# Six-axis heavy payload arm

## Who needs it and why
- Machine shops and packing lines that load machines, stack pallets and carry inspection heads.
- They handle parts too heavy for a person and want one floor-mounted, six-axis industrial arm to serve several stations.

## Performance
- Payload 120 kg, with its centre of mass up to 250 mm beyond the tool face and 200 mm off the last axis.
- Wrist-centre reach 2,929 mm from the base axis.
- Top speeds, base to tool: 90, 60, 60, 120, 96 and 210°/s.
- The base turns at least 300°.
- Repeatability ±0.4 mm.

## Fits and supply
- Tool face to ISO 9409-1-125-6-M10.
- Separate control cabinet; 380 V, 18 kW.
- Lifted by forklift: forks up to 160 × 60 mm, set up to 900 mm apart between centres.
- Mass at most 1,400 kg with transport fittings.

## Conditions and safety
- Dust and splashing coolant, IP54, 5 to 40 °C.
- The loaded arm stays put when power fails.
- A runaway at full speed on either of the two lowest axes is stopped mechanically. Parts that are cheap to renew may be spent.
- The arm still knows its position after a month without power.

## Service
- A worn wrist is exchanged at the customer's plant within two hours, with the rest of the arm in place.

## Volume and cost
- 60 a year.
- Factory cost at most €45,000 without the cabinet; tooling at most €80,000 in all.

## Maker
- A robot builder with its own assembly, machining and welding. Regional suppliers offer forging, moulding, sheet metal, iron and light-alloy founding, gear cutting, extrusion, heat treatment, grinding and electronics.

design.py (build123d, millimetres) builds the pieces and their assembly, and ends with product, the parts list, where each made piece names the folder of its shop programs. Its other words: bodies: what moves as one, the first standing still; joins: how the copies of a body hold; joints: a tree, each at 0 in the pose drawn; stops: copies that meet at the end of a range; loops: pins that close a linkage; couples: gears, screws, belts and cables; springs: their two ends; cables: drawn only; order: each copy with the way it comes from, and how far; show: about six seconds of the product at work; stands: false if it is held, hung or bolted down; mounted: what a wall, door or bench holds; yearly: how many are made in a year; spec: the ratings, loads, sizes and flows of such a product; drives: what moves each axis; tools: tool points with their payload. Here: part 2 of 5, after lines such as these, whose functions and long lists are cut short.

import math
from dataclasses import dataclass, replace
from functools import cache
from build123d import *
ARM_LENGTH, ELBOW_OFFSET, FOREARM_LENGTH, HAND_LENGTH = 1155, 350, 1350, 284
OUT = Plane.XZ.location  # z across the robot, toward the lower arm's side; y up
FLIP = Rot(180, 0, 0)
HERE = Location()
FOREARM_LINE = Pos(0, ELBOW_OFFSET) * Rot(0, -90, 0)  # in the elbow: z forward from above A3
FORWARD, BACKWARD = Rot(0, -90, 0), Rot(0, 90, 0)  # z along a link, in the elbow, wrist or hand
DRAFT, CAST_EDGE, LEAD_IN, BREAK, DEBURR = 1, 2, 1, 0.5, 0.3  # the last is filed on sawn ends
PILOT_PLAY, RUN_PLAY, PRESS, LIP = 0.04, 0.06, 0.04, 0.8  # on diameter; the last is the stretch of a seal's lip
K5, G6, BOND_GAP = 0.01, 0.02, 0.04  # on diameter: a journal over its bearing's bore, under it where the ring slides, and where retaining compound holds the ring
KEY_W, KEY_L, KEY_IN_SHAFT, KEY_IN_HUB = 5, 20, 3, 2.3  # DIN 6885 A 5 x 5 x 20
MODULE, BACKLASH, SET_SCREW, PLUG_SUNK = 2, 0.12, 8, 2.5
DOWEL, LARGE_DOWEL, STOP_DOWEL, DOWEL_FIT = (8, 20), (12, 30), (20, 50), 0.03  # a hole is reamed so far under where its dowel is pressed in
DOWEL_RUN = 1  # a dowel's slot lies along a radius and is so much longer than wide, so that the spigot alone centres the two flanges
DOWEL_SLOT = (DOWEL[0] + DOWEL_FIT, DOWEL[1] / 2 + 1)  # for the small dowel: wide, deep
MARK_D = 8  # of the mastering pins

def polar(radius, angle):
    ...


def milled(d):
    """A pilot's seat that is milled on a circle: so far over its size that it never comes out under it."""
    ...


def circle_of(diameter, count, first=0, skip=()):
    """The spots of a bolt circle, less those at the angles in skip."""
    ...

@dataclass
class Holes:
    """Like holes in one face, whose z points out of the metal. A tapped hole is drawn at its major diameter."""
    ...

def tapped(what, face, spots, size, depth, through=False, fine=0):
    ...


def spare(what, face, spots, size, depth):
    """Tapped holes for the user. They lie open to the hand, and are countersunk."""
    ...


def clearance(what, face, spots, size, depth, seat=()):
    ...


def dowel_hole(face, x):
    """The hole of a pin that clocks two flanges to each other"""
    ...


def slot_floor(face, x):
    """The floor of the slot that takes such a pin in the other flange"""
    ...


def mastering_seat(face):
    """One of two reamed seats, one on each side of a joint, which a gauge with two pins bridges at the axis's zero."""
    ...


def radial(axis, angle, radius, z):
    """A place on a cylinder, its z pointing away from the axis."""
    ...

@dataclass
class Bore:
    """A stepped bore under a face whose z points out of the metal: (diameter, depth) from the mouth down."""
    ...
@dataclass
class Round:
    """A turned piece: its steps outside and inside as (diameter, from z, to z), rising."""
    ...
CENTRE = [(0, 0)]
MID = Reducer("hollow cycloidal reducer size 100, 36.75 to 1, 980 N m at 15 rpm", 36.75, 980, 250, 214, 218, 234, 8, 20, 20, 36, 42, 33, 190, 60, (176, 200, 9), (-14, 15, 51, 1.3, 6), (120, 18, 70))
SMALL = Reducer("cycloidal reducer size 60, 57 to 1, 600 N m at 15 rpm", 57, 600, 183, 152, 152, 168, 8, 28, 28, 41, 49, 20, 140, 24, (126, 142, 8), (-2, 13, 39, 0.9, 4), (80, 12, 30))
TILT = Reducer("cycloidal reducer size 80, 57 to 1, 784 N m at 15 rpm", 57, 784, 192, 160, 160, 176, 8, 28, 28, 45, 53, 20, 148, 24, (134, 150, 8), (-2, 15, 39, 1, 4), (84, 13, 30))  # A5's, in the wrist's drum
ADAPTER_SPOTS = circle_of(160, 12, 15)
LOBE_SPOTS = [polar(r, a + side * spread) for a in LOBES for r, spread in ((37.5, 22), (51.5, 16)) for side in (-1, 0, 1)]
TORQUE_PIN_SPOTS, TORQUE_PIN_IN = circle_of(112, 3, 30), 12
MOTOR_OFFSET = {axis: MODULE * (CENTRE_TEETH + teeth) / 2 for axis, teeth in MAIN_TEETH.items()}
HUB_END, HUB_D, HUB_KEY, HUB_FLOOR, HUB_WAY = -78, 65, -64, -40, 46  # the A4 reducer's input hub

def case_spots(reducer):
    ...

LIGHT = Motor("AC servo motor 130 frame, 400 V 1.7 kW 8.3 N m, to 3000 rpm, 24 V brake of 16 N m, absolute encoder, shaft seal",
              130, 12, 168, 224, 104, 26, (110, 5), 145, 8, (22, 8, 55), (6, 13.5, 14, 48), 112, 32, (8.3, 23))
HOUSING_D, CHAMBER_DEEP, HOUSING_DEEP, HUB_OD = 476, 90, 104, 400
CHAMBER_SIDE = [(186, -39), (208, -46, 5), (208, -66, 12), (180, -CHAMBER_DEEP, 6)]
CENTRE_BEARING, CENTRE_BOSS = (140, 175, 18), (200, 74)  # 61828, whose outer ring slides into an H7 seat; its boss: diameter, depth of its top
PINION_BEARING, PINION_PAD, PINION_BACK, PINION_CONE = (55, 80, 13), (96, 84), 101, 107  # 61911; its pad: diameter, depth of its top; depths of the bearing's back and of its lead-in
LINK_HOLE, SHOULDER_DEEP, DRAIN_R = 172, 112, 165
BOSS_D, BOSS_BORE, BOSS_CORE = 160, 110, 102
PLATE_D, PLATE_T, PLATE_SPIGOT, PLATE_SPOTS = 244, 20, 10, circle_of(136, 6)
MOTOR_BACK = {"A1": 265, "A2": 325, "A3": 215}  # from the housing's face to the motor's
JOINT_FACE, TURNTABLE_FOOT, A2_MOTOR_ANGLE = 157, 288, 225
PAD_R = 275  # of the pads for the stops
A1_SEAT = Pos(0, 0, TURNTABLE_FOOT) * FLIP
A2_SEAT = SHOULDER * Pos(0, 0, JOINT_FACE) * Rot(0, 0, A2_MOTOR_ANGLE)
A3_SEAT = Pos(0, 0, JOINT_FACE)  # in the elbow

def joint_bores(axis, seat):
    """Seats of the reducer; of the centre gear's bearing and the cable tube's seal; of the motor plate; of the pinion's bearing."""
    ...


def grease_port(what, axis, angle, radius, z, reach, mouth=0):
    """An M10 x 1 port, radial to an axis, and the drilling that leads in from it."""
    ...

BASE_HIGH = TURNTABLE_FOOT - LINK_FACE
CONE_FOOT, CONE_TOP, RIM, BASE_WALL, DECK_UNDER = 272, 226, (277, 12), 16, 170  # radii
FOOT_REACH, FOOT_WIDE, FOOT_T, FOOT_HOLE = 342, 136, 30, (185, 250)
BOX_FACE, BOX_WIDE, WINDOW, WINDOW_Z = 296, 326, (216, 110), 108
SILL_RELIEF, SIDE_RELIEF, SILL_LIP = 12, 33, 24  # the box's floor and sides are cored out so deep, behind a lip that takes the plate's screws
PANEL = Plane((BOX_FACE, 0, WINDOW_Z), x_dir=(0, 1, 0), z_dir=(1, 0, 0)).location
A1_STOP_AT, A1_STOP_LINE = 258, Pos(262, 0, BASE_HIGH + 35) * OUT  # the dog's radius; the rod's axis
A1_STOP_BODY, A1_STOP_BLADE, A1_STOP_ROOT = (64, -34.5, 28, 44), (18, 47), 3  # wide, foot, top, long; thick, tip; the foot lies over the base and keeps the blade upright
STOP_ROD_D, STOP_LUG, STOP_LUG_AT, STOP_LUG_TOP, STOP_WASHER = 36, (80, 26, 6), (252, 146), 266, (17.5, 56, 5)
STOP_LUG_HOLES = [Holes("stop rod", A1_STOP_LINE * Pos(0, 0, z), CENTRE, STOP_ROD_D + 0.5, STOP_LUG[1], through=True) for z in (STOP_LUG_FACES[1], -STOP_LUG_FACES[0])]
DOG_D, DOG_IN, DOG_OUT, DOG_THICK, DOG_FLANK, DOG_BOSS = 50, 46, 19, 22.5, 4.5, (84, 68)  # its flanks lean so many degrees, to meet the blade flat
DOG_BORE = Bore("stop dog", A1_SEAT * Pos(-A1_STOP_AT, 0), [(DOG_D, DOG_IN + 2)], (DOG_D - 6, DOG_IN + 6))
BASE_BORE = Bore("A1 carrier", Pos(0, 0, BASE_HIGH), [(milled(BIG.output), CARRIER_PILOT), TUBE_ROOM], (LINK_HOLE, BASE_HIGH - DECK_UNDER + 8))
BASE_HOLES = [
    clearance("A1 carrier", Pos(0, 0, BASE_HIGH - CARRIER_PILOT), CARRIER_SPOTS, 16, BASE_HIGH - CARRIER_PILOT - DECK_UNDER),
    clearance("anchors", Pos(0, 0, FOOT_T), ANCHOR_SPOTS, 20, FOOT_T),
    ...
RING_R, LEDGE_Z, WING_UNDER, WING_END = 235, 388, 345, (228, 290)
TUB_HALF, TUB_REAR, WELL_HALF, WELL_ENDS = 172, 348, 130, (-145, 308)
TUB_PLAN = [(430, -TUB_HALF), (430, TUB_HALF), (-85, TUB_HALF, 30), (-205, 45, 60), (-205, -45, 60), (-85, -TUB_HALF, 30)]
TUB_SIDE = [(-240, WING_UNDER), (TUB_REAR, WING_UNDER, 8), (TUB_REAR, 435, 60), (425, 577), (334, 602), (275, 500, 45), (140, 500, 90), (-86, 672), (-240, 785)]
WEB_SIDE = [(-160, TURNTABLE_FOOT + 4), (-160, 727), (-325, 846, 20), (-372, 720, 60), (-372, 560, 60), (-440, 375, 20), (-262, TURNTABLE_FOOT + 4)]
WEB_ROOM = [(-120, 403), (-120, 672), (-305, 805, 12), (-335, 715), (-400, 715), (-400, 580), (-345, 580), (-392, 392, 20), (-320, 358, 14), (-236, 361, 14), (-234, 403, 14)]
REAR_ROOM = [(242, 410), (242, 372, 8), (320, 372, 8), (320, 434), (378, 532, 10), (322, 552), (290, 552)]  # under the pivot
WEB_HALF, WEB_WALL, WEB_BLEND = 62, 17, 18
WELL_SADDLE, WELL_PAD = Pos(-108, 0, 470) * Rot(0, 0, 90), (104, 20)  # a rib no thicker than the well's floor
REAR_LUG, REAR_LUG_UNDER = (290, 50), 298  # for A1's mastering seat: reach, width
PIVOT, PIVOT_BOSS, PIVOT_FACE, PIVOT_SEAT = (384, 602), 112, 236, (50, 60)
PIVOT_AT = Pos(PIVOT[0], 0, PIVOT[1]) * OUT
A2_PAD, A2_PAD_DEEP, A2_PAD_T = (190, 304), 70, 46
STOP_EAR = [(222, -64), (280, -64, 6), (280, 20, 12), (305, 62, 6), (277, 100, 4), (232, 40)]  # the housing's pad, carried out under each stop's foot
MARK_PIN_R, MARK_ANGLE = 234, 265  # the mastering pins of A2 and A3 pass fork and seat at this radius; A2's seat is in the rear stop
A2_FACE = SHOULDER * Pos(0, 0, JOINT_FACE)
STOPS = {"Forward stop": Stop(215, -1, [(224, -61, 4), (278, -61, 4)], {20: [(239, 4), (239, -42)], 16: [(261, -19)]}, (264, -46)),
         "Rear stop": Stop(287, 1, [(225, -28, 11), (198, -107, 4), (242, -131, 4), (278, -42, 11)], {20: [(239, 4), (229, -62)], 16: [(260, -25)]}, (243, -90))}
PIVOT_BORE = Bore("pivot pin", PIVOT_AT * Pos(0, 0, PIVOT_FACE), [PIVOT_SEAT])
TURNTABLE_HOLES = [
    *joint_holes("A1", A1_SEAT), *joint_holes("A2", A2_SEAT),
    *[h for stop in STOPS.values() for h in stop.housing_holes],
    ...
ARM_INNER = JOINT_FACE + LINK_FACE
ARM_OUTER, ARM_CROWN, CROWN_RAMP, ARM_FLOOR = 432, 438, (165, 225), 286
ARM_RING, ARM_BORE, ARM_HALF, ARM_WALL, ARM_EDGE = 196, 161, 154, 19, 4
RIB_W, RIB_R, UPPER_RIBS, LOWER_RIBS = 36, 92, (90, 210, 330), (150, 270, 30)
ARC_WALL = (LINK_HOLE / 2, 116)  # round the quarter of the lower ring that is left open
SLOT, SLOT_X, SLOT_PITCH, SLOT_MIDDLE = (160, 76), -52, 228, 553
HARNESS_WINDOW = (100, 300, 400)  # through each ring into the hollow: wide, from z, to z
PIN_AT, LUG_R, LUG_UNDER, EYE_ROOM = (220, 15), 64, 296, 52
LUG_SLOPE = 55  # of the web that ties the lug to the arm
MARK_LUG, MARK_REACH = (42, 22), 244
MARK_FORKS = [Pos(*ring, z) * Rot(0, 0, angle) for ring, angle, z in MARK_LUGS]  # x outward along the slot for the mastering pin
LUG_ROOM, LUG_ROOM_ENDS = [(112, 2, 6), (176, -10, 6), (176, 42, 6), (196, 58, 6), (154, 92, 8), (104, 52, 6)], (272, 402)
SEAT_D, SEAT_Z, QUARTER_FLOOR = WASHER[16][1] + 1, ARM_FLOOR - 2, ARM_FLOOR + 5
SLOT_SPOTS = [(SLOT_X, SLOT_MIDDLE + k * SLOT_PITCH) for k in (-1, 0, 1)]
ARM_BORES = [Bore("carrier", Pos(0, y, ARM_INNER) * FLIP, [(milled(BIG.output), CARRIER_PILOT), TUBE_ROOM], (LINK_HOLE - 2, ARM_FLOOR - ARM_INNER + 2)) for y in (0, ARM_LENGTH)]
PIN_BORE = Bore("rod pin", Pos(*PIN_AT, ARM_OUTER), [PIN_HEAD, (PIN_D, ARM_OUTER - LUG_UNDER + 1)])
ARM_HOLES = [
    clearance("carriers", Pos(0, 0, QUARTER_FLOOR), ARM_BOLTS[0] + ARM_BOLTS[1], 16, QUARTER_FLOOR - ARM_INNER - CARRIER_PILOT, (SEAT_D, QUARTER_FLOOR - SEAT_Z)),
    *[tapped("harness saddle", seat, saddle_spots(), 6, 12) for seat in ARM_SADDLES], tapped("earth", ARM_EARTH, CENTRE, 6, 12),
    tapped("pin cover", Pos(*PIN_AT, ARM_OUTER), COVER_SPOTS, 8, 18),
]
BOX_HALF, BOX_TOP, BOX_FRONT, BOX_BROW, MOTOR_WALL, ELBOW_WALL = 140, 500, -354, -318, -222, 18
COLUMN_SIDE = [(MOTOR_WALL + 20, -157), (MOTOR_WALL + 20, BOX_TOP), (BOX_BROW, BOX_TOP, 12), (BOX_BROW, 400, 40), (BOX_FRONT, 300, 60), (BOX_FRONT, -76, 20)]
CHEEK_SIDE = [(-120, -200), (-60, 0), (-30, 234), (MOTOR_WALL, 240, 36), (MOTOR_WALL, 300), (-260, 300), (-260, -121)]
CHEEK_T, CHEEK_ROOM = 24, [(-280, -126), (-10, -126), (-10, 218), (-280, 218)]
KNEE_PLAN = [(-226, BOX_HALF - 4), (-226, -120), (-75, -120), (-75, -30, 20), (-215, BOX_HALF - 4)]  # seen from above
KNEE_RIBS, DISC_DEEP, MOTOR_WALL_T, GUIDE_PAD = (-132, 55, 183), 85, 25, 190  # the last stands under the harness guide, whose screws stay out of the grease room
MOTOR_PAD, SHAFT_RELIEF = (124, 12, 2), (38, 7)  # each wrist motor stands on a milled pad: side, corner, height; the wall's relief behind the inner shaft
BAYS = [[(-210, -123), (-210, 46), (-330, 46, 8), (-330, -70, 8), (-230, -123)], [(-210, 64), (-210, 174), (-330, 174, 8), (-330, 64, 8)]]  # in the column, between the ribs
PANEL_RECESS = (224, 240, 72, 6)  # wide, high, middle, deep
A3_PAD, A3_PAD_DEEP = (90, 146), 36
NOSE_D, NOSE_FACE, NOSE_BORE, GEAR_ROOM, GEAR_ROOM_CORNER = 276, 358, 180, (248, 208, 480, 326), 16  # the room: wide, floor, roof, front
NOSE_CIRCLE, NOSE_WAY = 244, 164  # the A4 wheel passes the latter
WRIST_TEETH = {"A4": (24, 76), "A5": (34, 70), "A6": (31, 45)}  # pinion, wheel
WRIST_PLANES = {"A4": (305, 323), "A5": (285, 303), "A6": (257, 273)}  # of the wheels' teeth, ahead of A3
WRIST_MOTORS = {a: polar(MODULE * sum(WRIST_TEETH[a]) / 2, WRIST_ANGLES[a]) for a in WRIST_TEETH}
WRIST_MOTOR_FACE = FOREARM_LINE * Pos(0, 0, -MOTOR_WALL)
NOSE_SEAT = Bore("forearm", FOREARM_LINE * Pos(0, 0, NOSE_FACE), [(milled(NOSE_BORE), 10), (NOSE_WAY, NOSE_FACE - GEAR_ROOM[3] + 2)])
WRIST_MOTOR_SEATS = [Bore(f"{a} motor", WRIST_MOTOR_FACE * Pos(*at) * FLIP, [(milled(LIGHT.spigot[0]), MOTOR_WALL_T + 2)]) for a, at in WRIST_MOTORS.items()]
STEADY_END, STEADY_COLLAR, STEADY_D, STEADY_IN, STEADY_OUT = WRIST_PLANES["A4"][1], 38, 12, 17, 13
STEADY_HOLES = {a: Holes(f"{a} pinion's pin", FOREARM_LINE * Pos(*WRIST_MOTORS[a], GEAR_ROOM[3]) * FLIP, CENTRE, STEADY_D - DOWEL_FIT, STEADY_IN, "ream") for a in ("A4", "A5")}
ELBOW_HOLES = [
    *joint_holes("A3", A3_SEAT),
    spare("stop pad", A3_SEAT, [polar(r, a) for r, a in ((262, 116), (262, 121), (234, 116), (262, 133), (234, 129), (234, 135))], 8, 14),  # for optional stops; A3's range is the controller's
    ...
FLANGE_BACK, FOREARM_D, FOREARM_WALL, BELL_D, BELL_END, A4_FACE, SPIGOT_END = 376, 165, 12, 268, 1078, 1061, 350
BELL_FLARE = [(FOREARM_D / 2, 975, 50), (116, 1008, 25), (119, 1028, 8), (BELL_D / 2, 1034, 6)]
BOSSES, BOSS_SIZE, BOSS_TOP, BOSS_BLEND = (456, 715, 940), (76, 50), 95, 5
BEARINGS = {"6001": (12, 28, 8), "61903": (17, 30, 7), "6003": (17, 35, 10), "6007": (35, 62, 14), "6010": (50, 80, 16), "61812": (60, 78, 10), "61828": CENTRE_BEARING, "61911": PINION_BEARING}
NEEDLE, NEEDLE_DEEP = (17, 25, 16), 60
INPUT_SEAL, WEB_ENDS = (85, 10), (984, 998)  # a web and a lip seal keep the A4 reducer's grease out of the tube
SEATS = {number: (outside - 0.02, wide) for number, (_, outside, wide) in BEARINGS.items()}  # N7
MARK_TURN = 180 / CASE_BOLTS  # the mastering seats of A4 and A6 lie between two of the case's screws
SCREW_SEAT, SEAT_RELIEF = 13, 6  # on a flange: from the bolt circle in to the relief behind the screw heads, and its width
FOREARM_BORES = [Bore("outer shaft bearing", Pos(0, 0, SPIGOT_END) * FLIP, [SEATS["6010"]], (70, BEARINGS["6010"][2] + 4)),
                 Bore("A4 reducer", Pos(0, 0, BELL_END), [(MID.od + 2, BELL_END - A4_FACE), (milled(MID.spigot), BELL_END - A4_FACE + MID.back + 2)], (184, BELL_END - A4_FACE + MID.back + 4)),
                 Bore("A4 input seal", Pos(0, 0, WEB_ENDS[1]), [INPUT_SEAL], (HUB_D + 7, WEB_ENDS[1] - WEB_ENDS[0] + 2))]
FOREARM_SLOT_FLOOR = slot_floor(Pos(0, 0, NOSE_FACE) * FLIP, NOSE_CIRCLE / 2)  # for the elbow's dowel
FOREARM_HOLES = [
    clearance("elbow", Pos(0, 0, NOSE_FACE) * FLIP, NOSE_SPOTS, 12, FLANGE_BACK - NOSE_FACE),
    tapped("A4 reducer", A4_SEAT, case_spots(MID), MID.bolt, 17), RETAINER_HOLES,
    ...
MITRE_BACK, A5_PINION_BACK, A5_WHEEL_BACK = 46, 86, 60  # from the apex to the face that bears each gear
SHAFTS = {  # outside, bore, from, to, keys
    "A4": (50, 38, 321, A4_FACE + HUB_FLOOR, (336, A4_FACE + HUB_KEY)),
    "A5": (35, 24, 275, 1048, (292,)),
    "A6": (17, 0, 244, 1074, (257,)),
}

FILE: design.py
SHAFT_HOLES = {"A4": [], "A6": [], "A5": [Holes("needle bearing", Pos(0, 0, SHAFTS["A5"][2]) * FLIP, CENTRE, NEEDLE[1] - 0.03, NEEDLE[2] + 2, "ream")]}
SPLINE_MODULE, SPLINE_TEETH, SPLINE_PLAY = 0.8, {"A5": 32, "A6": 18}, 0.08  # involute, 20 degrees
COUPLINGS = {  # the middle one holds the inner shaft's front bearing, and floats in a bearing of the adapter
    "A5": Round([(HUB_WAY - 2, 1023, 1058), (SHAFTS["A5"][0] - 0.02, 1058, 1119)],
                [(SHAFTS["A5"][0] - 1.5 * PRESS, 1023, SHAFTS["A5"][3]), (SEATS["61903"][0], SHAFTS["A5"][3], SHAFTS["A5"][3] + SEATS["61903"][1]), (28, SHAFTS["A5"][3] + SEATS["61903"][1], 1098), (25, 1098, 1119)]),
    "A6": Round([(26, 1056, 1094)], [(SHAFTS["A6"][0] - PRESS, 1056, SHAFTS["A6"][3]), (14, SHAFTS["A6"][3], 1094)]),
}
STUB_NECKS = {"A5": 15, "A6": 11}
STUB_ENDS, STUB_KEYS = {"A5": FOREARM_LENGTH - 56, "A6": FOREARM_LENGTH - 18}, {"A5": FOREARM_LENGTH - 72, "A6": FOREARM_LENGTH - 32}


def stub_blank(axis):
    """A stub's spline, the neck that lets the hob run out, and its shank; the middle one has a seat for a needle bearing"""
    (_, start, end), teeth, front = COUPLINGS[axis].inside[-1], SPLINE_TEETH[axis], STUB_ENDS[axis]
    shoulder = end + 9
    neck = shoulder - STUB_NECKS[axis]
    outside = [(SPLINE_MODULE * (teeth + 2), start + 2, neck), (SPLINE_MODULE * (teeth - 2.75), neck, shoulder), (SHAFTS[axis][0], shoulder, front)]
    floor, mouth = front - NEEDLE_DEEP, front - NEEDLE_DEEP + NEEDLE[2] + 2
    return Round(outside, [(SHAFTS["A6"][0] + 2, start + 2, floor), (NEEDLE[1] - 0.03, floor, mouth), (NEEDLE[1] + 2, mouth, front)] * (axis == "A5"))


def set_screw_hole(hub, bore, z, size=6):
    return tapped("set screw", Pos(-hub / 2, 0, z) * FORWARD, CENTRE, size, (hub - bore) / 2 + 1, True)


def tip_d(teeth):
    return MODULE * (teeth + 2)


WHEELS = {
    "A4": Round([(tip_d(WRIST_TEETH["A4"][1]), *WRIST_PLANES["A4"]), (70, WRIST_PLANES["A4"][1], SPIGOT_END - 2), (58, SPIGOT_END - 2, SPIGOT_END)],
                [(SEATS["6007"][0], WRIST_PLANES["A4"][0], 319), (SHAFTS["A4"][0], 319, SPIGOT_END)]),
    "A5": Round([(54, 274, WRIST_PLANES["A5"][0]), (tip_d(WRIST_TEETH["A5"][1]), *WRIST_PLANES["A5"]), (43, WRIST_PLANES["A5"][1], WRIST_PLANES["A4"][0])], [(SHAFTS["A5"][0], 274, WRIST_PLANES["A4"][0])]),
    "A6": Round([(32, 244, WRIST_PLANES["A6"][0]), (tip_d(WRIST_TEETH["A6"][1]), *WRIST_PLANES["A6"])], [(SHAFTS["A6"][0], 244, WRIST_PLANES["A6"][1])]),
}
WHEEL_SCREWS = {"A4": set_screw_hole(70, 50, 336), "A5": set_screw_hole(54, 35, 280.5), "A6": set_screw_hole(32, 17, 250)}
WRIST_HUB = 40
PINION_SCREW = set_screw_hole(WRIST_HUB, LIGHT.shaft[0], 21)


def wrist_pinion(axis):
    """The blank of a wrist axis's pinion, from the motor's face."""
    root, tip = (z + MOTOR_WALL for z in WRIST_PLANES[axis])
    (bore, start, _), (seat, wide), end = LIGHT.shaft, SEATS["6001"], STEADY_END + MOTOR_WALL
    outside = [(WRIST_HUB, start, root), (tip_d(WRIST_TEETH[axis][0]), root, tip)]
    if axis not in STEADY_HOLES:
        return Round(outside, [(bore, start, tip)])
    return Round(outside + [(STEADY_COLLAR, tip, end)] * (end > tip), [(bore, start, end - wide), (seat, end - wide, end)])


WRIST_FLANGE_D, WRIST_FLANGE, WRIST_CIRCLE = 225, (194, 218), 204
WRIST_SPOTS = circle_of(WRIST_CIRCLE, 10, 90)
COLLAR_D, COLLAR, SLEEVE_SEAT, COLLAR_SPOTS = 136, (210, 222), (104, 170), circle_of(120, 4, 45)  # the bearing sleeve, screwed into the wrist body behind its centre
COLLAR_ROOM = FOREARM_LENGTH - COLLAR[1] - 0.5  # the collar centres the adapter, and stops short of its floor
ADAPTER_FACE = FOREARM_LENGTH - WRIST_FLANGE[1]
ADAPTER_BEARING = (A4_FACE + MID.face, A4_FACE + MID.face + SEATS["6007"][1])  # between the carrier and a shoulder
ADAPTER = Round([(266, 1100, 1110), (WRIST_FLANGE_D, 1110, ADAPTER_FACE)],
                [(MID.output, 1100, A4_FACE + MID.face), (SEATS["6007"][0], *ADAPTER_BEARING), (55, ADAPTER_BEARING[1], COLLAR_ROOM), (COLLAR_D, COLLAR_ROOM, ADAPTER_FACE)], LEAD_IN)
ADAPTER_HOLES = [clearance("A4 carrier", Pos(0, 0, ADAPTER_FACE), ADAPTER_SPOTS, 10, ADAPTER_FACE - A4_FACE - MID.face, (17.5, 11)), tapped("wrist", Pos(0, 0, ADAPTER_FACE), WRIST_SPOTS, 10, 24),
                 dowel_hole(Pos(0, 0, ADAPTER_FACE), WRIST_CIRCLE / 2), mastering_seat(radial(HERE, 90 + MARK_TURN, WRIST_FLANGE_D / 2, 1121))]
BEARING_SLEEVE = Round([(78, A5_PINION_BACK, SLEEVE_SEAT[1] + 2), (SLEEVE_SEAT[0] - PILOT_PLAY, SLEEVE_SEAT[1] + 2, COLLAR[0]), (COLLAR_D - PILOT_PLAY, *COLLAR)],
                       [(SEATS["6007"][0], A5_PINION_BACK, A5_PINION_BACK + 14), (55, A5_PINION_BACK + 14, COLLAR[1] - 14), (SEATS["6007"][0], COLLAR[1] - 14, COLLAR[1])])
BEARING_SLEEVE_HOLES = [clearance("wrist body", Pos(0, 0, COLLAR[1]), COLLAR_SPOTS, 5, COLLAR[1] - COLLAR[0], (10, 5.5))]
SHAFT_BEARINGS = {"A4": [("6010", SPIGOT_END)], "A5": [("6007", WRIST_PLANES["A4"][0])], "A6": [("61903", SHAFTS["A5"][3])]}  # those that are bonded to it, and where each begins
STUB_BEARINGS = {"A5": [("6007", FOREARM_LENGTH - COLLAR[1]), ("6007", FOREARM_LENGTH - A5_PINION_BACK - BEARINGS["6007"][2])], "A6": [("6003", FOREARM_LENGTH - MITRE_BACK - BEARINGS["6003"][2])]}


def bond_seats(axis, bearings):
    """Where a shaft or stub is ground under its size for the retaining compound: diameter, from, to."""
    return [(SHAFTS[axis][0] - BOND_GAP, z, z + BEARINGS[number][2]) for number, z in bearings[axis]]


# ---------------------------------------------------------------- wrist body and hand; x rearward, y up, z toward the oval cover
NECK_HALF, NECK_SIDES, BARREL_R, MITRE_ROOM = 62, (-62, 68), 82, 104  # as cast, the room leaves 5 round the large mitre gears
HAND_SEAL, HAND_SEAL_SUNK = (72, 7), 10.5  # a lip seal under the hand's bearing, whose outer ring is pressed to a shoulder while the sleeve floats in its inner ring
SEAL_BOSS = [(0, 49), (39, 49), (45, 55), (0, 55)]  # in the roof of the mitres' room
DRUM_D, DRUM_LIP, DRUM_ENDS, DRUM_BORE, A5_FACE, PLANET_ROOM = 220, (232, 12), (58, 147), 196, 114, (144, 36)
A5_SEAT = Pos(0, 0, -A5_FACE) * FLIP
MARK_X, MARK_BOSS, MARK_EAR = 100, (24, 75), (92, 14)  # A5's mastering pin; its boss on the wrist body: diameter, top; its ear on the hand: top, thickness
SKIRT = DRUM_ENDS[1] - A5_FACE
WRIST_BORES = [Bore("bearing sleeve", Pos(WRIST_FLANGE[1], 0, 0) * BACKWARD, [(milled(COLLAR_D), WRIST_FLANGE[1] - COLLAR[0]), (milled(SLEEVE_SEAT[0]), WRIST_FLANGE[1] - SLEEVE_SEAT[1])], (MITRE_ROOM + 1, WRIST_FLANGE[1] - 60)),
               Bore("A5 reducer", A5_SEAT * Pos(0, 0, SKIRT), [(DRUM_BORE, SKIRT), (milled(TILT.spigot), SKIRT + TILT.back + 2)], (PLANET_ROOM[0], SKIRT + PLANET_ROOM[1] + 1)),
               Bore("hand bearing", Pos(0, 0, NECK_SIDES[1]), [SEATS["61812"], (HAND_SEAL[0], HAND_SEAL_SUNK + HAND_SEAL[1])], (HAND_SEAL[0] - 5, 22))]
WRIST_PORTS = [grease_port(f"A5 grease {what}", HERE, angle, DRUM_D / 2, -86, 42) for what, angle in (("inlet", -90), ("outlet", 45))]
WRIST_PORTS += [[tapped("mitres' vent", radial(HERE, 90, NECK_HALF, 0), CENTRE, 10, NECK_HALF - MITRE_ROOM / 2 + 1, True, fine=1)]]
WRIST_HOLES = [
    clearance("adapter", Pos(WRIST_FLANGE[1], 0, 0) * BACKWARD, WRIST_SPOTS, 10, WRIST_FLANGE[1] - WRIST_FLANGE[0]),
    tapped("A5 reducer", A5_SEAT, case_spots(TILT), TILT.bolt, 15),
    Holes("mastering pin", Pos(MARK_X, 0, MARK_BOSS[1]), CENTRE, MARK_D, 10, "ream"),
    tapped("bearing sleeve", Pos(COLLAR[0], 0, 0) * BACKWARD, COLLAR_SPOTS, 5, 12),
    *[h for port in WRIST_PORTS for h in port],
]
WRIST_SLOT_FLOOR = slot_floor(WRIST_BORES[0].face, -WRIST_CIRCLE / 2)  # for the adapter's dowel
TRANSFER_TEETH = 58
TRANSFER = MODULE * TRANSFER_TEETH
OVAL_R, CASE_Z, CASE_FLOOR, CASE_ROOM, COVER_T = 80, (72, 128), 86, 65, 12
CHEEK_D, CHEEK_ENDS, CHEEK_BORE, BRIDGE_HALF, MITRE_BOX = 266, (150, 200), 196, 90, (46, -42)
BRIDGE_PLAN = [(-135, 112, 6), (-192, 112, 8), (-192, -95, 10), (-178, -100), (-178, -178, 36), (-100, -CHEEK_ENDS[1] + 2), (-100, -CHEEK_ENDS[0] - 1), (-135, -CHEEK_ENDS[0] - 1, 14)]
FLANGE_D, FLANGE_T, FLANGE_BACK_RECESS, FLANGE_RECESS, FLANGE_CIRCLE, FLANGE_LOBE = 160, 25, 6, (80, 9), 125, (45, 22.5, 8)  # ISO 9409-1-125-6-M10
A6_FACE = HAND_LENGTH - FLANGE_T + FLANGE_BACK_RECESS - SMALL.face
A6_SEAT, A6_BOSS = Pos(-A6_FACE, 0, 0) * FORWARD, 188
A6_TURN = Rot(0, 0, 180)
CROSS_AXES = [(0, 0), (-TRANSFER, 0)]
RIM_CIRCLE = 232
SLEEVE_SPOTS, RIM_SPOTS = circle_of(76, 4, 45), circle_of(RIM_CIRCLE, 12, 15)
OVAL_SPOTS = [(OVAL_R - 7.5, 0), (-TRANSFER - OVAL_R + 7.5, 0), *[(-TRANSFER * k / 2, side * (OVAL_R - 7.5)) for k in range(3) for side in (-1, 1)]]
SLEEVE_D = BEARINGS["61812"][0]
SLEEVE_PILOT, SLEEVE_SHOULDER = 63, NECK_SIDES[1] + 0.5  # the pilot sits in the hand; its end stands just clear of the 61812's inner ring, and keeps that bearing in its seat when warm
HAND_BORES = [Bore("output plate", Pos(0, 0, -CHEEK_ENDS[1]) * FLIP, [(milled(CHEEK_BORE), CHEEK_ENDS[1] - CHEEK_ENDS[0] + 1)]),
              Bore("A6 reducer", A6_SEAT, [(milled(SMALL.spigot), SMALL.back + 2)], (PLANET_ROOM[0] - 2, PLANET_ROOM[1])),
              *[Bore("cross sleeve", Pos(*at, CASE_FLOOR), [(SLEEVE_PILOT, CASE_FLOOR - end)]) for at, end in zip(CROSS_AXES, (CASE_Z[0] - 1, MITRE_BACK))]]
CHEEK_DOWEL = dowel_hole(HAND_BORES[0].face, RIM_CIRCLE / 2)
HAND_CLIP = spare("hose clip", Pos(0, BRIDGE_HALF, 0) * Rot(-90, 0, 0), [(-162, 150), (-162, 110)], 6, 12)
HAND_PORTS = [grease_port(f"A6 grease {what}", Pos(-165, 0, 0), angle, BRIDGE_HALF, 0, 62) for what, angle in (("inlet", -90), ("outlet", 90))]
HAND_HOLES = [
    tapped("A6 reducer", A6_SEAT, case_spots(SMALL), SMALL.bolt, 15),
    tapped("output plate", Pos(0, 0, -CHEEK_ENDS[1]) * FLIP, RIM_SPOTS, 8, 18),
    tapped("oval cover", Pos(0, 0, CASE_Z[1]), OVAL_SPOTS, 5, 12),
    tapped("sleeves", Pos(0, 0, CASE_FLOOR), [(x + u, y + v) for x, y in CROSS_AXES for u, v in SLEEVE_SPOTS], 6, 8.5),
    Holes("mastering pin", Pos(MARK_X, 0, MARK_EAR[0]), CENTRE, MARK_D, 18, "ream", True),
    CHEEK_DOWEL, HAND_CLIP, *[h for port in HAND_PORTS for h in port],
    mastering_seat(radial(A6_SEAT, MARK_TURN, A6_BOSS / 2, -12)),  # its fellow is the tool flange's dowel hole
    spare("hose clip", Pos(0, 0, BRIDGE_PLAN[0][1]), [(-180, 74)], 6, 10),
]
CROSS_BEARINGS = (MITRE_BACK, 83)  # where each begins; the upper one's seat is a little deeper, so that the shaft's collar alone sets them apart
CROSS_SLEEVE = Round([(SLEEVE_D - G6, MITRE_BACK, SLEEVE_SHOULDER), (SLEEVE_PILOT - G6, SLEEVE_SHOULDER, CASE_FLOOR), (88, CASE_FLOOR, 93)],
                     [(SEATS["6003"][0], MITRE_BACK, MITRE_BACK + 10), (30, MITRE_BACK + 10, CROSS_BEARINGS[1] - 0.2), (SEATS["6003"][0], CROSS_BEARINGS[1] - 0.2, 93)])
CROSS_SLEEVE_HOLES = [clearance("hand", Pos(0, 0, 93), SLEEVE_SPOTS, 6, 93 - CASE_FLOOR)]
CROSS_KEYS, TRANSFER_PLANE = (32, 105), (101, 117)
CROSS_SHAFT = Round([(SHAFTS["A6"][0] + K5, 18, MITRE_BACK + 10), (22, MITRE_BACK + 10, CROSS_BEARINGS[1]), (SHAFTS["A6"][0] + K5, CROSS_BEARINGS[1], TRANSFER_PLANE[1] - 0.5)])  # the end screw clamps gear and inner ring to its collar
CROSS_SHAFT_HOLES = [tapped("end screw", Pos(0, 0, CROSS_SHAFT.ends[1]), CENTRE, 6, 16)]
TRANSFER_GEAR = Round([(24, 93, 95), (34, 95, TRANSFER_PLANE[0]), (tip_d(TRANSFER_TEETH), *TRANSFER_PLANE)], [(SHAFTS["A6"][0], 93, TRANSFER_PLANE[1])])
COVER_SEAT, COVER_NOTCH = 6.5, 11  # the screws stand in notches in the rim
COVER_HOLES = [clearance("hand", Pos(0, 0, COVER_SEAT), OVAL_SPOTS, 5, COVER_SEAT), tapped("grease plug", Pos(0, 0, COVER_T), [(-TRANSFER / 2, 0)], 10, COVER_T, True, fine=1)]
PLATE_ENDS = (TILT.face - 3, CHEEK_ENDS[1] - A5_FACE, CHEEK_ENDS[1] - A5_FACE + 14)  # the A5 output plate, from the reducer's seat
PLATE_FLOOR, CENTRE_RING = TILT.face + 22, (40, 3)  # its floor is closed, and an O-ring, squeezed by a fifth, shuts the carrier's bore: bore, cord
CENTRE_RING_FLOOR = TILT.face + 0.8 * CENTRE_RING[1]
OUTPUT_PLATE = Round([(CHEEK_BORE - PILOT_PLAY, *PLATE_ENDS[:2]), (CHEEK_D - 2, *PLATE_ENDS[1:])],
                     [(TILT.output, PLATE_ENDS[0], TILT.face), (CENTRE_RING[0] + 2 * CENTRE_RING[1], TILT.face, CENTRE_RING_FLOOR), (0, CENTRE_RING_FLOOR, PLATE_FLOOR), (150, PLATE_FLOOR, PLATE_ENDS[2])], LEAD_IN)
OUTPUT_PLATE_HOLES = [clearance("cheek", Pos(0, 0, PLATE_ENDS[2]), RIM_SPOTS, 8, 14), clearance("A5 carrier", Pos(0, 0, PLATE_FLOOR), LOBE_SPOTS, 8, PLATE_FLOOR - TILT.face)]
PLATE_SLOT_FLOOR = slot_floor(Pos(0, 0, PLATE_ENDS[1]) * FLIP, RIM_CIRCLE / 2)  # for the cheek's dowel
TORQUE_SLOT = (LARGE_DOWEL[0] + 0.1, LARGE_DOWEL[1] - TORQUE_PIN_IN + 0.5)  # blind, so that they shut the carrier's dowels in: wide, deep
TORQUE_SLOT_FLOORS = [Pos(x, y, TILT.face + TORQUE_SLOT[1]) * Rot(0, 0, math.degrees(math.atan2(y, x))) * FLIP for x, y in TORQUE_PIN_SPOTS]
TOOL_FLANGE = Round([(FLANGE_D, 0, FLANGE_T)], [], LEAD_IN)
FLANGE_FLOOR = FLANGE_T - FLANGE_RECESS[1]
FLANGE_SEAT = Bore("A6 carrier", FLIP, [(milled(SMALL.output), FLANGE_BACK_RECESS)])
FLANGE_MOUTH = Bore("centring recess", Pos(0, 0, FLANGE_T), [FLANGE_RECESS])
FLANGE_HOLES = [
    clearance("A6 carrier", Pos(0, 0, FLANGE_FLOOR), [at for at in LOBE_SPOTS[:-2] + LOBE_SPOTS[-1:] if math.hypot(*at) > FLANGE_RECESS[0] / 2], 8, FLANGE_FLOOR - FLANGE_BACK_RECESS),
    # The inner screws are sunk, so that a tool's spigot enters the recess 8 deep
    clearance("A6 carrier, inner", Pos(0, 0, FLANGE_FLOOR), [at for at in LOBE_SPOTS if math.hypot(*at) < FLANGE_RECESS[0] / 2], 8, FLANGE_FLOOR - FLANGE_BACK_RECESS, (13.5, 7)),
    tapped("tool", Pos(0, 0, FLANGE_T), circle_of(FLANGE_CIRCLE, 6), 10, FLANGE_T - FLANGE_BACK_RECESS, True),
    Holes("dowel", Pos(0, 0, FLANGE_T), [polar(FLANGE_CIRCLE / 2, 270)], 10, 8, "ream"),
]


# ================================================================ features
def outline(points):
    """A sketch through corners (x, y) or (x, y, radius)."""
    with BuildSketch() as sketch:
        Polygon(*[p[:2] for p in points], align=None)
        for x, y, *radius in points:
            if any(radius):
                fillet(sketch.vertices().sort_by_distance((x, y, 0))[0], radius[0])
    return sketch.sketch


def oblong(wide, high, radius, at=(0, 0)):
    x, y = at
    return outline([(x + a * wide / 2, y + b * high / 2, radius) for a, b in ((-1, -1), (1, -1), (1, 1), (-1, 1))])


def sector(inner, outer, start, end):
    with BuildSketch() as sketch:
        with BuildLine():
            for radius in (inner, outer):
                CenterArc((0, 0), radius, start, end - start)
            for angle in (start, end):
                Line(polar(inner, angle), polar(outer, angle))
        make_face()
    return sketch.sketch


def oval(radius):
    """The outline of the hand's gear case, round both cross shafts."""
    with BuildSketch() as sketch:
        with Locations((-TRANSFER / 2, 0)):
            SlotCenterToCenter(TRANSFER, 2 * radius)
    return sketch.sketch


def dowel_slot(wide):
    with BuildSketch() as sketch:
        SlotCenterToCenter(DOWEL_RUN, wide)
    return sketch.sketch


def slab(sketch, low, high, at=HERE, draft=0, edge=0):
    """A sketch raised from low to high along the z of at, with draft and a rounded top edge."""
    with BuildPart() as part:
        with BuildSketch(Plane.XY.offset(low)):
            add(sketch)
        extrude(amount=high - low, taper=draft)
        if edge:
            fillet(part.faces().sort_by(Axis.Z)[-1].edges(), edge)
    return at * part.part


def slotted(floor):
    """The room of a small dowel's slot."""
    return slab(dowel_slot(DOWEL_SLOT[0]), 0, DOWEL_SLOT[1], floor)


def parted(sketch, half, at=HERE, edge=0):
    """A sketch raised to both sides of a parting, with draft."""
    with BuildPart() as part:
        add(slab(sketch, 0, half, draft=DRAFT, edge=edge))
        mirror(about=Plane.XY)
    return at * part.part


def spun(points, at=HERE):
    """A section (radius, z, corner radius) revolved about the z of at."""
    with BuildPart() as part:
        with BuildSketch(Plane.XZ):
            add(outline(points))
        revolve(axis=Axis.Z)
    return at * part.part


def drum(d, low, high, at=HERE, bore=0):
    return spun([(bore / 2, low), (d / 2, low), (d / 2, high), (bore / 2, high)], at)


def bored(bore, stock=0):
    """The room of a bore. With stock it is the core that leaves so much on it, and stands out of the face."""
    points = [(0, 2 * stock)]
    for d, top, floor, lead in bore.levels:
        radius = d / 2 - stock
        points += [(radius + lead, top), (radius, top - lead)] if lead and not stock else [(radius, points[-1][1])]
        points.append((radius, floor + stock * bool(bore.cored or floor > -bore.steps[-1][1])))
    if bore.cored:
        points += [(bore.cored[0] / 2, points[-1][1]), (bore.cored[0] / 2, -bore.cored[1])]
    return spun([*points, (0, points[-1][1])], bore.face)


def drilled(groups):
    """The rooms of groups of holes."""
    rooms = []
    for h in groups:
        steps = [h.seat] * bool(h.seat) + [(h.d, h.depth)] + [(h.drill, h.drilled)] * (h.drilled > h.depth)
        points = [(0, 0)]
        for d, depth in steps:
            points += [(d / 2, points[-1][1]), (d / 2, -depth)]
        if h.mouth:
            points[1:2] = [(h.d / 2 + h.mouth, 0), (h.d / 2, -h.mouth)]
        room = spun([*points, (0, points[-1][1])])
        rooms += [h.face * Pos(*spot) * room for spot in h.spots]
    return rooms


def rim(part, at):
    """The outline of the largest face that lies in the plane of at."""
    plane = Plane(at)
    return max((face for face in part.faces().filter_by(plane) if plane.contains(face.center(), 0.01)), key=lambda face: face.area).outer_wire()


def rims(part, *faces):
    """The edges round machined faces, to be broken."""
    return list({edge for at in faces for edge in rim(part, at).edges()})


def section(piece):
    """The half section of a turned piece, with its outer corners chamfered: up the outside, down the inside."""
    low, high = piece.ends
    corners = [(d / 2, z) for d, *ends in piece.outside for z in ends]
    corners += [(d / 2, z) for d, *ends in reversed(piece.inside or [(0, low, high)]) for z in reversed(ends)]
    points = []
    for before, (r, z), after in zip(corners[-1:] + corners, corners, corners[1:] + corners[:1]):
        legs = [(p[0] - r, p[1] - z) for p in (before, after)]
        if (r > 8 or r and z in piece.ends) and legs[0][0] * legs[1][1] < legs[0][1] * legs[1][0]:
            size = min(piece.chamfer, *(math.hypot(*leg) / 3 for leg in legs))
            points += [(r + size * a / math.hypot(a, b), z + size * b / math.hypot(a, b)) for a, b in legs]
        else:
            points.append((r, z))
    return points


def turned(piece, holes=(), grooves=()):
    """A turned piece with its holes, and with grooves (diameter, from, to) outside or inside."""
    with BuildPart() as part:
        with BuildSketch(Plane.XZ):
            Polygon(*section(piece), align=None)
        revolve(axis=Axis.Z)
        for d, low, high, inside in grooves:
            add(drum(d, low, high) if inside else drum(2 * d, low, high, bore=d), mode=Mode.SUBTRACT)
        if holes:
            add(drilled(holes), mode=Mode.SUBTRACT)
    return part.part


def half_tooth(module, teeth, radius, backlash):
    """Half the angle that a 20 degree involute tooth takes at a radius."""
    pitch, pressure = module * teeth / 2, math.radians(20)
    roll = math.acos(min(pitch * math.cos(pressure) / radius, 1))
    return math.degrees((math.pi * module / 2 - backlash) / (2 * pitch) + math.tan(pressure) - pressure - math.tan(roll) + roll)


@cache
def tooth_gaps(teeth, low, high, module=MODULE, backlash=BACKLASH):
    """What a hob takes out of a blank; a tooth stands on +x."""
    pitch = module * teeth / 2
    root, foot, tip = pitch - 1.25 * module, max(pitch * math.cos(math.radians(20)), pitch - module), pitch + module + 0.2
    flank = [(r, 180 / teeth - half_tooth(module, teeth, r, backlash)) for r in (foot, pitch, tip)]
    floor = (root, min(flank[0][1], math.degrees(0.35 * module / root)))
    with BuildSketch() as gap:
        with BuildLine():
            for side in (-1, 1):
                ThreePointArc(*[polar(r, side * a) for r, a in flank])
                Line(polar(floor[0], side * floor[1]), polar(foot, side * flank[0][1]))
            Line(polar(root, -floor[1]), polar(*floor))
            Line(polar(tip, -flank[2][1]), polar(*flank[2]))
        make_face()
    one = slab(gap.sketch, low, high)
    return [Rot(0, 0, 360 * (k + 0.5) / teeth) * one for k in range(teeth)]


def hub_keyway(bore, low, high, wide=KEY_W, top=None):
    return slab(outline([(0, -wide / 2), (top or bore / 2 + KEY_IN_HUB, -wide / 2), (top or bore / 2 + KEY_IN_HUB, wide / 2), (0, wide / 2)]), low, high)


def key_seat(d, z):
    """Where a key lies in a shaft: z out of the keyway's floor, x along the shaft."""
    return Pos(d / 2 - KEY_IN_SHAFT, 0, z) * BACKWARD


def key_shape(at=HERE, long=KEY_L, wide=KEY_W, high=KEY_W):
    with BuildSketch() as sketch:
        SlotOverall(long, wide)
    return slab(sketch.sketch, 0, high, at)


def hexagon(across, low, high, at=HERE):
    with BuildSketch() as sketch:
        RegularPolygon(across / 2, 6, major_radius=False)
    return slab(sketch.sketch, low, high, at)


# ================================================================ castings
# Each has a skin and rooms. With stock, the faces that are machined stand that far proud.
def joint_rooms(axis, seat, stock):
    """Inside a main joint's housing: its bores, the gear chamber, and the cone that leads the pinion's bearing in."""
    ring, top, pinion_at = CENTRE_BOSS[0] / 2, stock - CENTRE_BOSS[1], seat * Pos(MOTOR_OFFSET[axis], 0)
    with BuildPart() as chamber:
        add(spun([(0, CHAMBER_SIDE[0][1]), *CHAMBER_SIDE, (ring + 1, -CHAMBER_DEEP, 3), (ring, top), (0, top)], seat))
        add(drum(PINION_PAD[0], -CHAMBER_DEEP - 1, -PINION_PAD[1], pinion_at), mode=Mode.SUBTRACT)
    cone = [(0, 2 - PINION_BACK), (PINION_BEARING[1] / 2 - 1, 2 - PINION_BACK), (BOSS_CORE / 2, -PINION_CONE), (BOSS_CORE / 2, -PINION_CONE - 1), (0, -PINION_CONE - 1)]
    return [chamber.part, *[bored(bore, stock) for bore in joint_bores(axis, seat)], spun(cone, pinion_at)]


def motor_boss(axis, seat, stock):
    top = PLATE_T - MOTOR_BACK[axis] - stock
    return spun([(0, top), (BOSS_D / 2, top), (BOSS_D / 2 + 2, 20 - HOUSING_DEEP), (0, 20 - HOUSING_DEEP)], seat * Pos(MOTOR_OFFSET[axis], 0))


def stop_lug_plan(side, more=0):
    (long, thick, corner), (x, y) = STOP_LUG, STOP_LUG_AT
    return oblong(long + 2 * more, thick + 2 * more, corner + more, (x, side * y))

@cache
def base_skin(stock=0):
    with BuildPart() as part:
        add(spun([(0, -stock), *[(RIM[0], -stock)] * bool(stock), (RIM[0], 0), (RIM[0] - 1, RIM[1], 3), (CONE_FOOT, RIM[1] + 2), (CONE_TOP, BASE_HIGH - 6), (CONE_TOP - 0.3, BASE_HIGH + stock), (0, BASE_HIGH + stock)]))
        foot = oblong(140, FOOT_WIDE, 12, (FOOT_REACH - 70, 0))
        add([slab(foot, -stock, FOOT_T, Rot(0, 0, 45 + 90 * k), DRAFT, 3) for k in range(4)])
        add(slab(oblong(160, BOX_WIDE, 0, (BOX_FACE + stock - 80, 0)), FOOT_T - 6, BASE_HIGH + stock))
        add([slab(stop_lug_plan(side, stock), BASE_HIGH, STOP_LUG_TOP + stock) for side in (-1, 1)])
        if not stock:
            fillet([e for wire in part.faces().filter_by(Plane.XY).group_by(Axis.Z)[-2][0].inner_wires() for e in wire.edges()], A1_STOP_ROOT)
    return part.part


def base_rooms(stock=0):
    inner = CONE_FOOT - BASE_WALL
    return [spun([(0, -2 * stock), (inner - 14, -2 * stock), (inner - 15, 22, 6), (inner - 6, 36, 10), (CONE_TOP - BASE_WALL + 6, DECK_UNDER + 4, 10), (170, DECK_UNDER + 4), (168, DECK_UNDER - stock), (0, DECK_UNDER - stock)]),
            bored(BASE_BORE, stock), slab(oblong(*WINDOW, 10), -130, 2 * stock, PANEL), slab(oblong(WINDOW[0] + 2 * SIDE_RELIEF, WINDOW[1], 10, (0, -SILL_RELIEF)), -130, -SILL_LIP, PANEL)]


def make_base():
    with BuildPart() as part:
        add(base_skin())
        chamfer(rims(part, BASE_BORE.face, PANEL), BREAK)
        chamfer(part.edges().group_by(Axis.Z)[-1], BREAK)
        add(base_rooms() + drilled(BASE_HOLES + STOP_LUG_HOLES), mode=Mode.SUBTRACT)
    return part.part


def web_blend():
    """Seen from above: the fillets where the web runs into the ring."""
    with BuildSketch() as plan:
        Circle(RING_R - 1)
        Rectangle(RING_R + 2 * WEB_BLEND, 2 * WEB_HALF - 3, align=(Align.MAX, Align.CENTER))
        fillet([v for v in plan.vertices() if v.X < 0 and abs(math.hypot(v.X, v.Y) - RING_R + 1) < 0.01], WEB_BLEND)
    return plan.sketch


@cache
def turntable_skin(stock=0):
    foot = TURNTABLE_FOOT - stock
    with BuildPart() as part:
        add(slab(outline(TUB_PLAN), WING_UNDER, 800, draft=DRAFT))
        add(slab(outline(TUB_SIDE), -200, 200, OUT), mode=Mode.INTERSECT)
        add(spun([(0, foot), (RING_R - 1, foot), (RING_R + 0.7, LEDGE_Z, 4), (0, LEDGE_Z)]))
        wings = outline([(0, -RING_R), (WING_END[0], -RING_R, 20), (WING_END[1], 10 - TUB_HALF), (WING_END[1], TUB_HALF - 10), (WING_END[0], RING_R, 20), (0, RING_R)])
        add(slab(wings, WING_UNDER + 1, LEDGE_Z - 1, edge=4))
        add(drum(DOG_BOSS[0], foot, TURNTABLE_FOOT + DOG_BOSS[1], Pos(-A1_STOP_AT, 0)))
        add(slab(oblong(80, REAR_LUG[1], 5, (REAR_LUG[0] - 40, 0)), REAR_LUG_UNDER, WING_UNDER + 2))
        add(slab(web_blend(), TURNTABLE_FOOT + 14, LEDGE_Z - 5))
        add(parted(outline(WEB_SIDE), WEB_HALF, OUT, 8))
        add(spun([(0, stock), (HOUSING_D / 2, stock), (HOUSING_D / 2, -SHOULDER_DEEP, 10), (0, -SHOULDER_DEEP)], A2_SEAT))
        add(slab(sector(HOUSING_D / 2 - 10, PAD_R, *A2_PAD), -A2_PAD_T, stock, A2_FACE))
        add(slab(sector(HOUSING_D / 2 - 10, PAD_R, *A2_PAD) - sector(HOUSING_D / 2 - 20, PAD_R - 12, A2_PAD[0] + 3, A2_PAD[1] - 3), -A2_PAD_DEEP, -A2_PAD_T, A2_FACE))
        add([slab(outline(stop.handed(STOP_EAR)[::stop.hand]), -A2_PAD_T, stock, stop.seat) for stop in STOPS.values()])
        add([motor_boss("A1", A1_SEAT, stock), motor_boss("A2", A2_SEAT, stock)])
        add(spun([(0, -TUB_HALF - 2), (PIVOT_BOSS / 2, -TUB_HALF - 2, 8), (PIVOT_BOSS / 2, PIVOT_FACE + stock), (0, PIVOT_FACE + stock)], PIVOT_AT))
    return part.part


def turntable_well():
    """The open well round the A1 motor, its boss not yet taken out."""
    front, rear = WELL_ENDS
    return slab(outline([(rear, -WELL_HALF, 20), (rear, WELL_HALF, 20), (front, WELL_HALF, 125), (front, -WELL_HALF, 125)]), TURNTABLE_FOOT + SHOULDER_DEEP, 800)


def turntable_rooms(stock=0):
    with BuildPart() as well:
        add(turntable_well())
        add(slab(outline(WEB_ROOM), WEB_WALL - WEB_HALF, WEB_HALF - WEB_WALL - 3, OUT))
        add([motor_boss("A1", A1_SEAT, stock), slab(oblong(*WELL_PAD, 6), -80, 0, WELL_SADDLE)], mode=Mode.SUBTRACT)
    return [well.part, *joint_rooms("A1", A1_SEAT, stock), *joint_rooms("A2", A2_SEAT, stock), bored(DOG_BORE, stock),
            slab(outline(REAR_ROOM), -WELL_HALF, WELL_HALF, OUT), drum(70, -TUB_HALF - 4, PIVOT_FACE - PIVOT_SEAT[1] + 2, PIVOT_AT), bored(PIVOT_BORE, stock)]


def make_turntable():
    with BuildPart() as part:
        add(turntable_skin())
        chamfer(rims(part, A1_SEAT, A2_SEAT, PIVOT_BORE.face), BREAK)
        for room in turntable_rooms():
            add(room, mode=Mode.SUBTRACT)
        add(drilled(TURNTABLE_HOLES), mode=Mode.SUBTRACT)
    return part.part


def arm_plan():
    with BuildSketch() as plan:
        with Locations((0, 0), (0, ARM_LENGTH)):
            Circle(ARM_RING)
        Rectangle(2 * ARM_HALF, ARM_LENGTH, align=(Align.CENTER, Align.MIN))
        with Locations(Pos(*PIN_AT) * Rot(0, 0, LUG_SLOPE)):
            Circle(LUG_R)
            Rectangle(LUG_R, 2.5 * LUG_R, align=(Align.MIN, Align.MIN))
        fillet([v for v in plan.vertices() if abs(abs(v.X) - ARM_HALF) < 0.01 or abs(math.hypot(v.X, v.Y) - ARM_RING) < 0.01], 8)
    return plan.sketch


@cache
def arm_skin(stock=0):
    near, far = CROWN_RAMP
    crown = [(near, 0), (ARM_LENGTH - near, 0), (ARM_LENGTH - near, ARM_OUTER), (ARM_LENGTH - far, ARM_CROWN + 1), (far, ARM_CROWN + 1), (near, ARM_OUTER)]
    with BuildPart() as part:
        add(slab(oblong(2 * ARM_HALF, ARM_LENGTH, 0, (0, ARM_LENGTH / 2)), ARM_INNER, ARM_CROWN, draft=DRAFT, edge=ARM_EDGE))
        add(slab(outline(crown), -400, 400, Plane.YZ.location), mode=Mode.INTERSECT)
        add(slab(arm_plan(), ARM_INNER, ARM_OUTER, draft=DRAFT, edge=ARM_EDGE))
        add([parted(oblong(60, MARK_LUG[0], 5, (MARK_REACH - 30, 0)), MARK_LUG[1] / 2, at * Pos(0, 0, MARK_LUG[1] / 2), CAST_EDGE) for at in MARK_FORKS])
        if stock:
            add([drum(2 * ARM_RING, ARM_INNER - stock, ARM_INNER, Pos(0, y)) for y in (0, ARM_LENGTH)])
    return part.part


def ring_room(ribs, open_quarter):
    """The inside of a ring between its ribs, seen from outside."""
    with BuildSketch() as room:
        Circle(ARM_BORE)
        for angle in ribs:
            add(Rot(0, 0, angle) * oblong(100, RIB_W, 8, (RIB_R + 50, 0)), mode=Mode.SUBTRACT)
        if open_quarter:
            add(sector(ARC_WALL[0] + 1, ARM_BORE + 5, -90, 30), mode=Mode.SUBTRACT)
    return room.sketch


def arm_rooms(stock=0):
    top = ARM_CROWN + 10 * stock
    with BuildSketch() as hollow:
        Rectangle(2 * (ARM_HALF - ARM_WALL - 1), ARM_LENGTH, align=(Align.CENTER, Align.MIN))
        with Locations((0, 0), (0, ARM_LENGTH)):
            Circle(ARM_RING - 8, mode=Mode.SUBTRACT)
        fillet(hollow.vertices(), 10)
    with BuildSketch() as slots:
        with Locations(SLOT_SPOTS):
            SlotOverall(*SLOT, rotation=90)
    with BuildSketch() as quarter:
        add(outline([(RIB_W / 2, -260), (260, -260), (260, -63), (ARC_WALL[1] - 20, -19), (RIB_W / 2, -19)]))
        Circle(ARC_WALL[1], mode=Mode.SUBTRACT)
    with BuildSketch() as eye_room:
        with Locations(PIN_AT):
            Circle(EYE_ROOM)
        add(outline([(184, -80), (310, -80), (310, 130), (175, 130), (175, 40)]))
    wide, low, high = HARNESS_WINDOW
    return [slab(ring_room(LOWER_RIBS, True), ARM_FLOOR, top), slab(ring_room(UPPER_RIBS, False), ARM_FLOOR, top, Pos(0, ARM_LENGTH)),
            slab(hollow.sketch, ARM_INNER + ARM_WALL, ARM_OUTER - ARM_WALL + 3, edge=6),
            slab(slots.sketch, ARM_OUTER - 2 * ARM_WALL, top),
            slab(oblong(wide, high - low, 25, (0, (low + high) / 2)), -ARM_LENGTH + 140, -140, OUT),
            slab(quarter.sketch, QUARTER_FLOOR, top), slab(eye_room.sketch, ARM_INNER - stock, LUG_UNDER),
            slab(outline(LUG_ROOM), *LUG_ROOM_ENDS), *[bored(bore, stock) for bore in (*ARM_BORES, PIN_BORE)]]


def make_lower_arm():
    with BuildPart() as part:
        add(arm_skin())
        for room in arm_rooms():
            add(room, mode=Mode.SUBTRACT)
        add(drilled(ARM_HOLES), mode=Mode.SUBTRACT)
        add([key_shape(at * Pos(MARK_REACH, 0), 2 * (MARK_REACH - MARK_PIN_R) + MARK_D + 2, MARK_D, MARK_LUG[1]) for at in MARK_FORKS], mode=Mode.SUBTRACT)
    return part.part


@cache
def elbow_skin(stock=0):
    with BuildPart() as part:
        add(parted(outline(COLUMN_SIDE), BOX_HALF, edge=6))
        split(bisect_by=Plane.YZ.offset(MOTOR_WALL - MOTOR_PAD[2]), keep=Keep.BOTTOM)
        add(slab(outline(CHEEK_SIDE), BOX_HALF - CHEEK_T, BOX_HALF))
        add(slab(outline(CHEEK_SIDE) - outline(CHEEK_ROOM), JOINT_FACE - DISC_DEEP + 2, BOX_HALF - CHEEK_T))
        add(spun([(0, stock), (HOUSING_D / 2, stock), (HOUSING_D / 2, -DISC_DEEP, 8), (HUB_OD / 2, -DISC_DEEP, 6), (HUB_OD / 2, -HOUSING_DEEP, 8), (0, -HOUSING_DEEP)], A3_SEAT))
        add(slab(sector(HOUSING_D / 2 - 10, PAD_R, *A3_PAD), -A3_PAD_DEEP, stock, A3_SEAT))
        add([motor_boss("A3", A3_SEAT, stock), drum(GUIDE_PAD, -SHOULDER_DEEP, -CHAMBER_DEEP, A3_SEAT)])
        add(spun([(0, 280), (NOSE_D / 2 - 2, 280), (NOSE_D / 2, 300), (NOSE_D / 2, NOSE_FACE + stock), (0, NOSE_FACE + stock)], FOREARM_LINE))
        add([slab(outline(KNEE_PLAN), y - ELBOW_WALL / 2, y + ELBOW_WALL / 2, Rot(-90, 0, 0)) for y in KNEE_RIBS])
        add([slab(oblong(MOTOR_PAD[0], *MOTOR_PAD[:2], at), -stock, MOTOR_PAD[2] + 1, WRIST_MOTOR_FACE) for at in WRIST_MOTORS.values()])
    return part.part


def elbow_rooms(stock=0):
    wide, floor, roof, front = GEAR_ROOM
    back = -MOTOR_WALL + MOTOR_WALL_T
    panel = oblong(*PANEL_RECESS[:2], 14, (0, PANEL_RECESS[2] - ELBOW_OFFSET))
    with BuildPart() as bays:
        add([slab(outline(bay), CHEEK_T - BOX_HALF, BOX_HALF - CHEEK_T) for bay in BAYS])
        add(drum(HOUSING_D, -DISC_DEEP, 0, A3_SEAT), mode=Mode.SUBTRACT)
    return [*joint_rooms("A3", A3_SEAT, stock),
            slab(oblong(wide, roof - floor, GEAR_ROOM_CORNER, (0, (roof + floor) / 2 - ELBOW_OFFSET)), back, -BOX_BROW - 12, FOREARM_LINE),
            drum(wide - 8, back + 20, front, FOREARM_LINE), drum(SHAFT_RELIEF[0], back - SHAFT_RELIEF[1], back + 1, FOREARM_LINE),
            *[drum(wrist_pinion(a).outside[-1][0] + 6, back + 20, front - 1, FOREARM_LINE * Pos(*WRIST_MOTORS[a])) for a in STEADY_HOLES],
            *[drum(LIGHT.spigot[0] + 3, MOTOR_WALL_T, MOTOR_WALL_T + 6, WRIST_MOTOR_FACE * Pos(*at)) for at in WRIST_MOTORS.values()],
            *[bored(bore, stock) for bore in (NOSE_SEAT, *WRIST_MOTOR_SEATS)],
            slab(panel, -BOX_FRONT - PANEL_RECESS[3], -BOX_FRONT + 1, FOREARM_LINE), *bays.solids()]


def make_elbow_housing():
    with BuildPart() as part:
        add(elbow_skin())
        chamfer(rims(part, A3_SEAT, NOSE_SEAT.face), BREAK)
        for room in elbow_rooms():
            add(room, mode=Mode.SUBTRACT)
        add(drilled([*ELBOW_HOLES, *STEADY_HOLES.values()]), mode=Mode.SUBTRACT)
    return part.part


@cache
def forearm_skin(stock=0):
    spigot, seat = (NOSE_BORE - PILOT_PLAY) / 2 + stock, NOSE_CIRCLE / 2 - SCREW_SEAT
    lead = [(spigot, SPIGOT_END - stock)] if stock else [(spigot - LEAD_IN, SPIGOT_END), (spigot, SPIGOT_END + LEAD_IN)]
    with BuildPart() as part:
        add(spun([(0, SPIGOT_END - stock), *lead, (spigot, NOSE_FACE - stock), (NOSE_D / 2, NOSE_FACE - stock), (NOSE_D / 2, FLANGE_BACK + stock / 2),
                  *[(seat, FLANGE_BACK)] * (not stock), (seat, FLANGE_BACK + SEAT_RELIEF), (seat - 12, FLANGE_BACK + 9, 10), (FOREARM_D / 2, FLANGE_BACK + 36, 40), *BELL_FLARE, (BELL_D / 2, BELL_END + stock), (0, BELL_END + stock)]))
        add([slab(oblong(*BOSS_SIZE, 10), FOREARM_D / 2 - FOREARM_WALL, BOSS_TOP, Pos(0, 0, z) * Rot(-90, 0, 0), 4, 2) for z in BOSSES])
        roots = [e for e in part.edges() if all(abs(math.hypot((e @ t).X, (e @ t).Y) - FOREARM_D / 2) < 0.01 and (e @ t).Y > FOREARM_D / 4 and any(abs((e @ t).Z - z) < BOSS_SIZE[1] / 2 + 1 for z in BOSSES) for t in (0, 0.5, 1))]
        fillet(roots, BOSS_BLEND)
    return part.part


def forearm_rooms(stock=0):
    inner, (way, start), (room, end) = FOREARM_D / 2 - FOREARM_WALL, *(bore.cored for bore in FOREARM_BORES[:2])
    return [spun([(0, SPIGOT_END + start), (way / 2, SPIGOT_END + start), (way / 2, FLANGE_BACK, 3), (inner, FLANGE_BACK + 8, 12), (inner, WEB_ENDS[0], 6), (0, WEB_ENDS[0])]),
            spun([(0, WEB_ENDS[1]), (room / 2 - 6, WEB_ENDS[1], 6), (room / 2, WEB_ENDS[1] + 10, 6), (room / 2, BELL_END - end), (0, BELL_END - end)]),
            *[bored(bore, stock) for bore in FOREARM_BORES]]


def make_forearm():
    with BuildPart() as part:
        add(forearm_skin())
        chamfer(rims(part, Pos(0, 0, NOSE_FACE), Pos(0, 0, FLANGE_BACK), Pos(0, 0, BELL_END)), BREAK)
        chamfer(part.edges().filter_by_position(Axis.Z, FLANGE_BACK + SEAT_RELIEF - 0.1, FLANGE_BACK + SEAT_RELIEF + 0.1), BREAK)
        for room in forearm_rooms():
            add(room, mode=Mode.SUBTRACT)
        add(drilled(FOREARM_HOLES), mode=Mode.SUBTRACT)
        add(slotted(FOREARM_SLOT_FLOOR), mode=Mode.SUBTRACT)
    return part.part
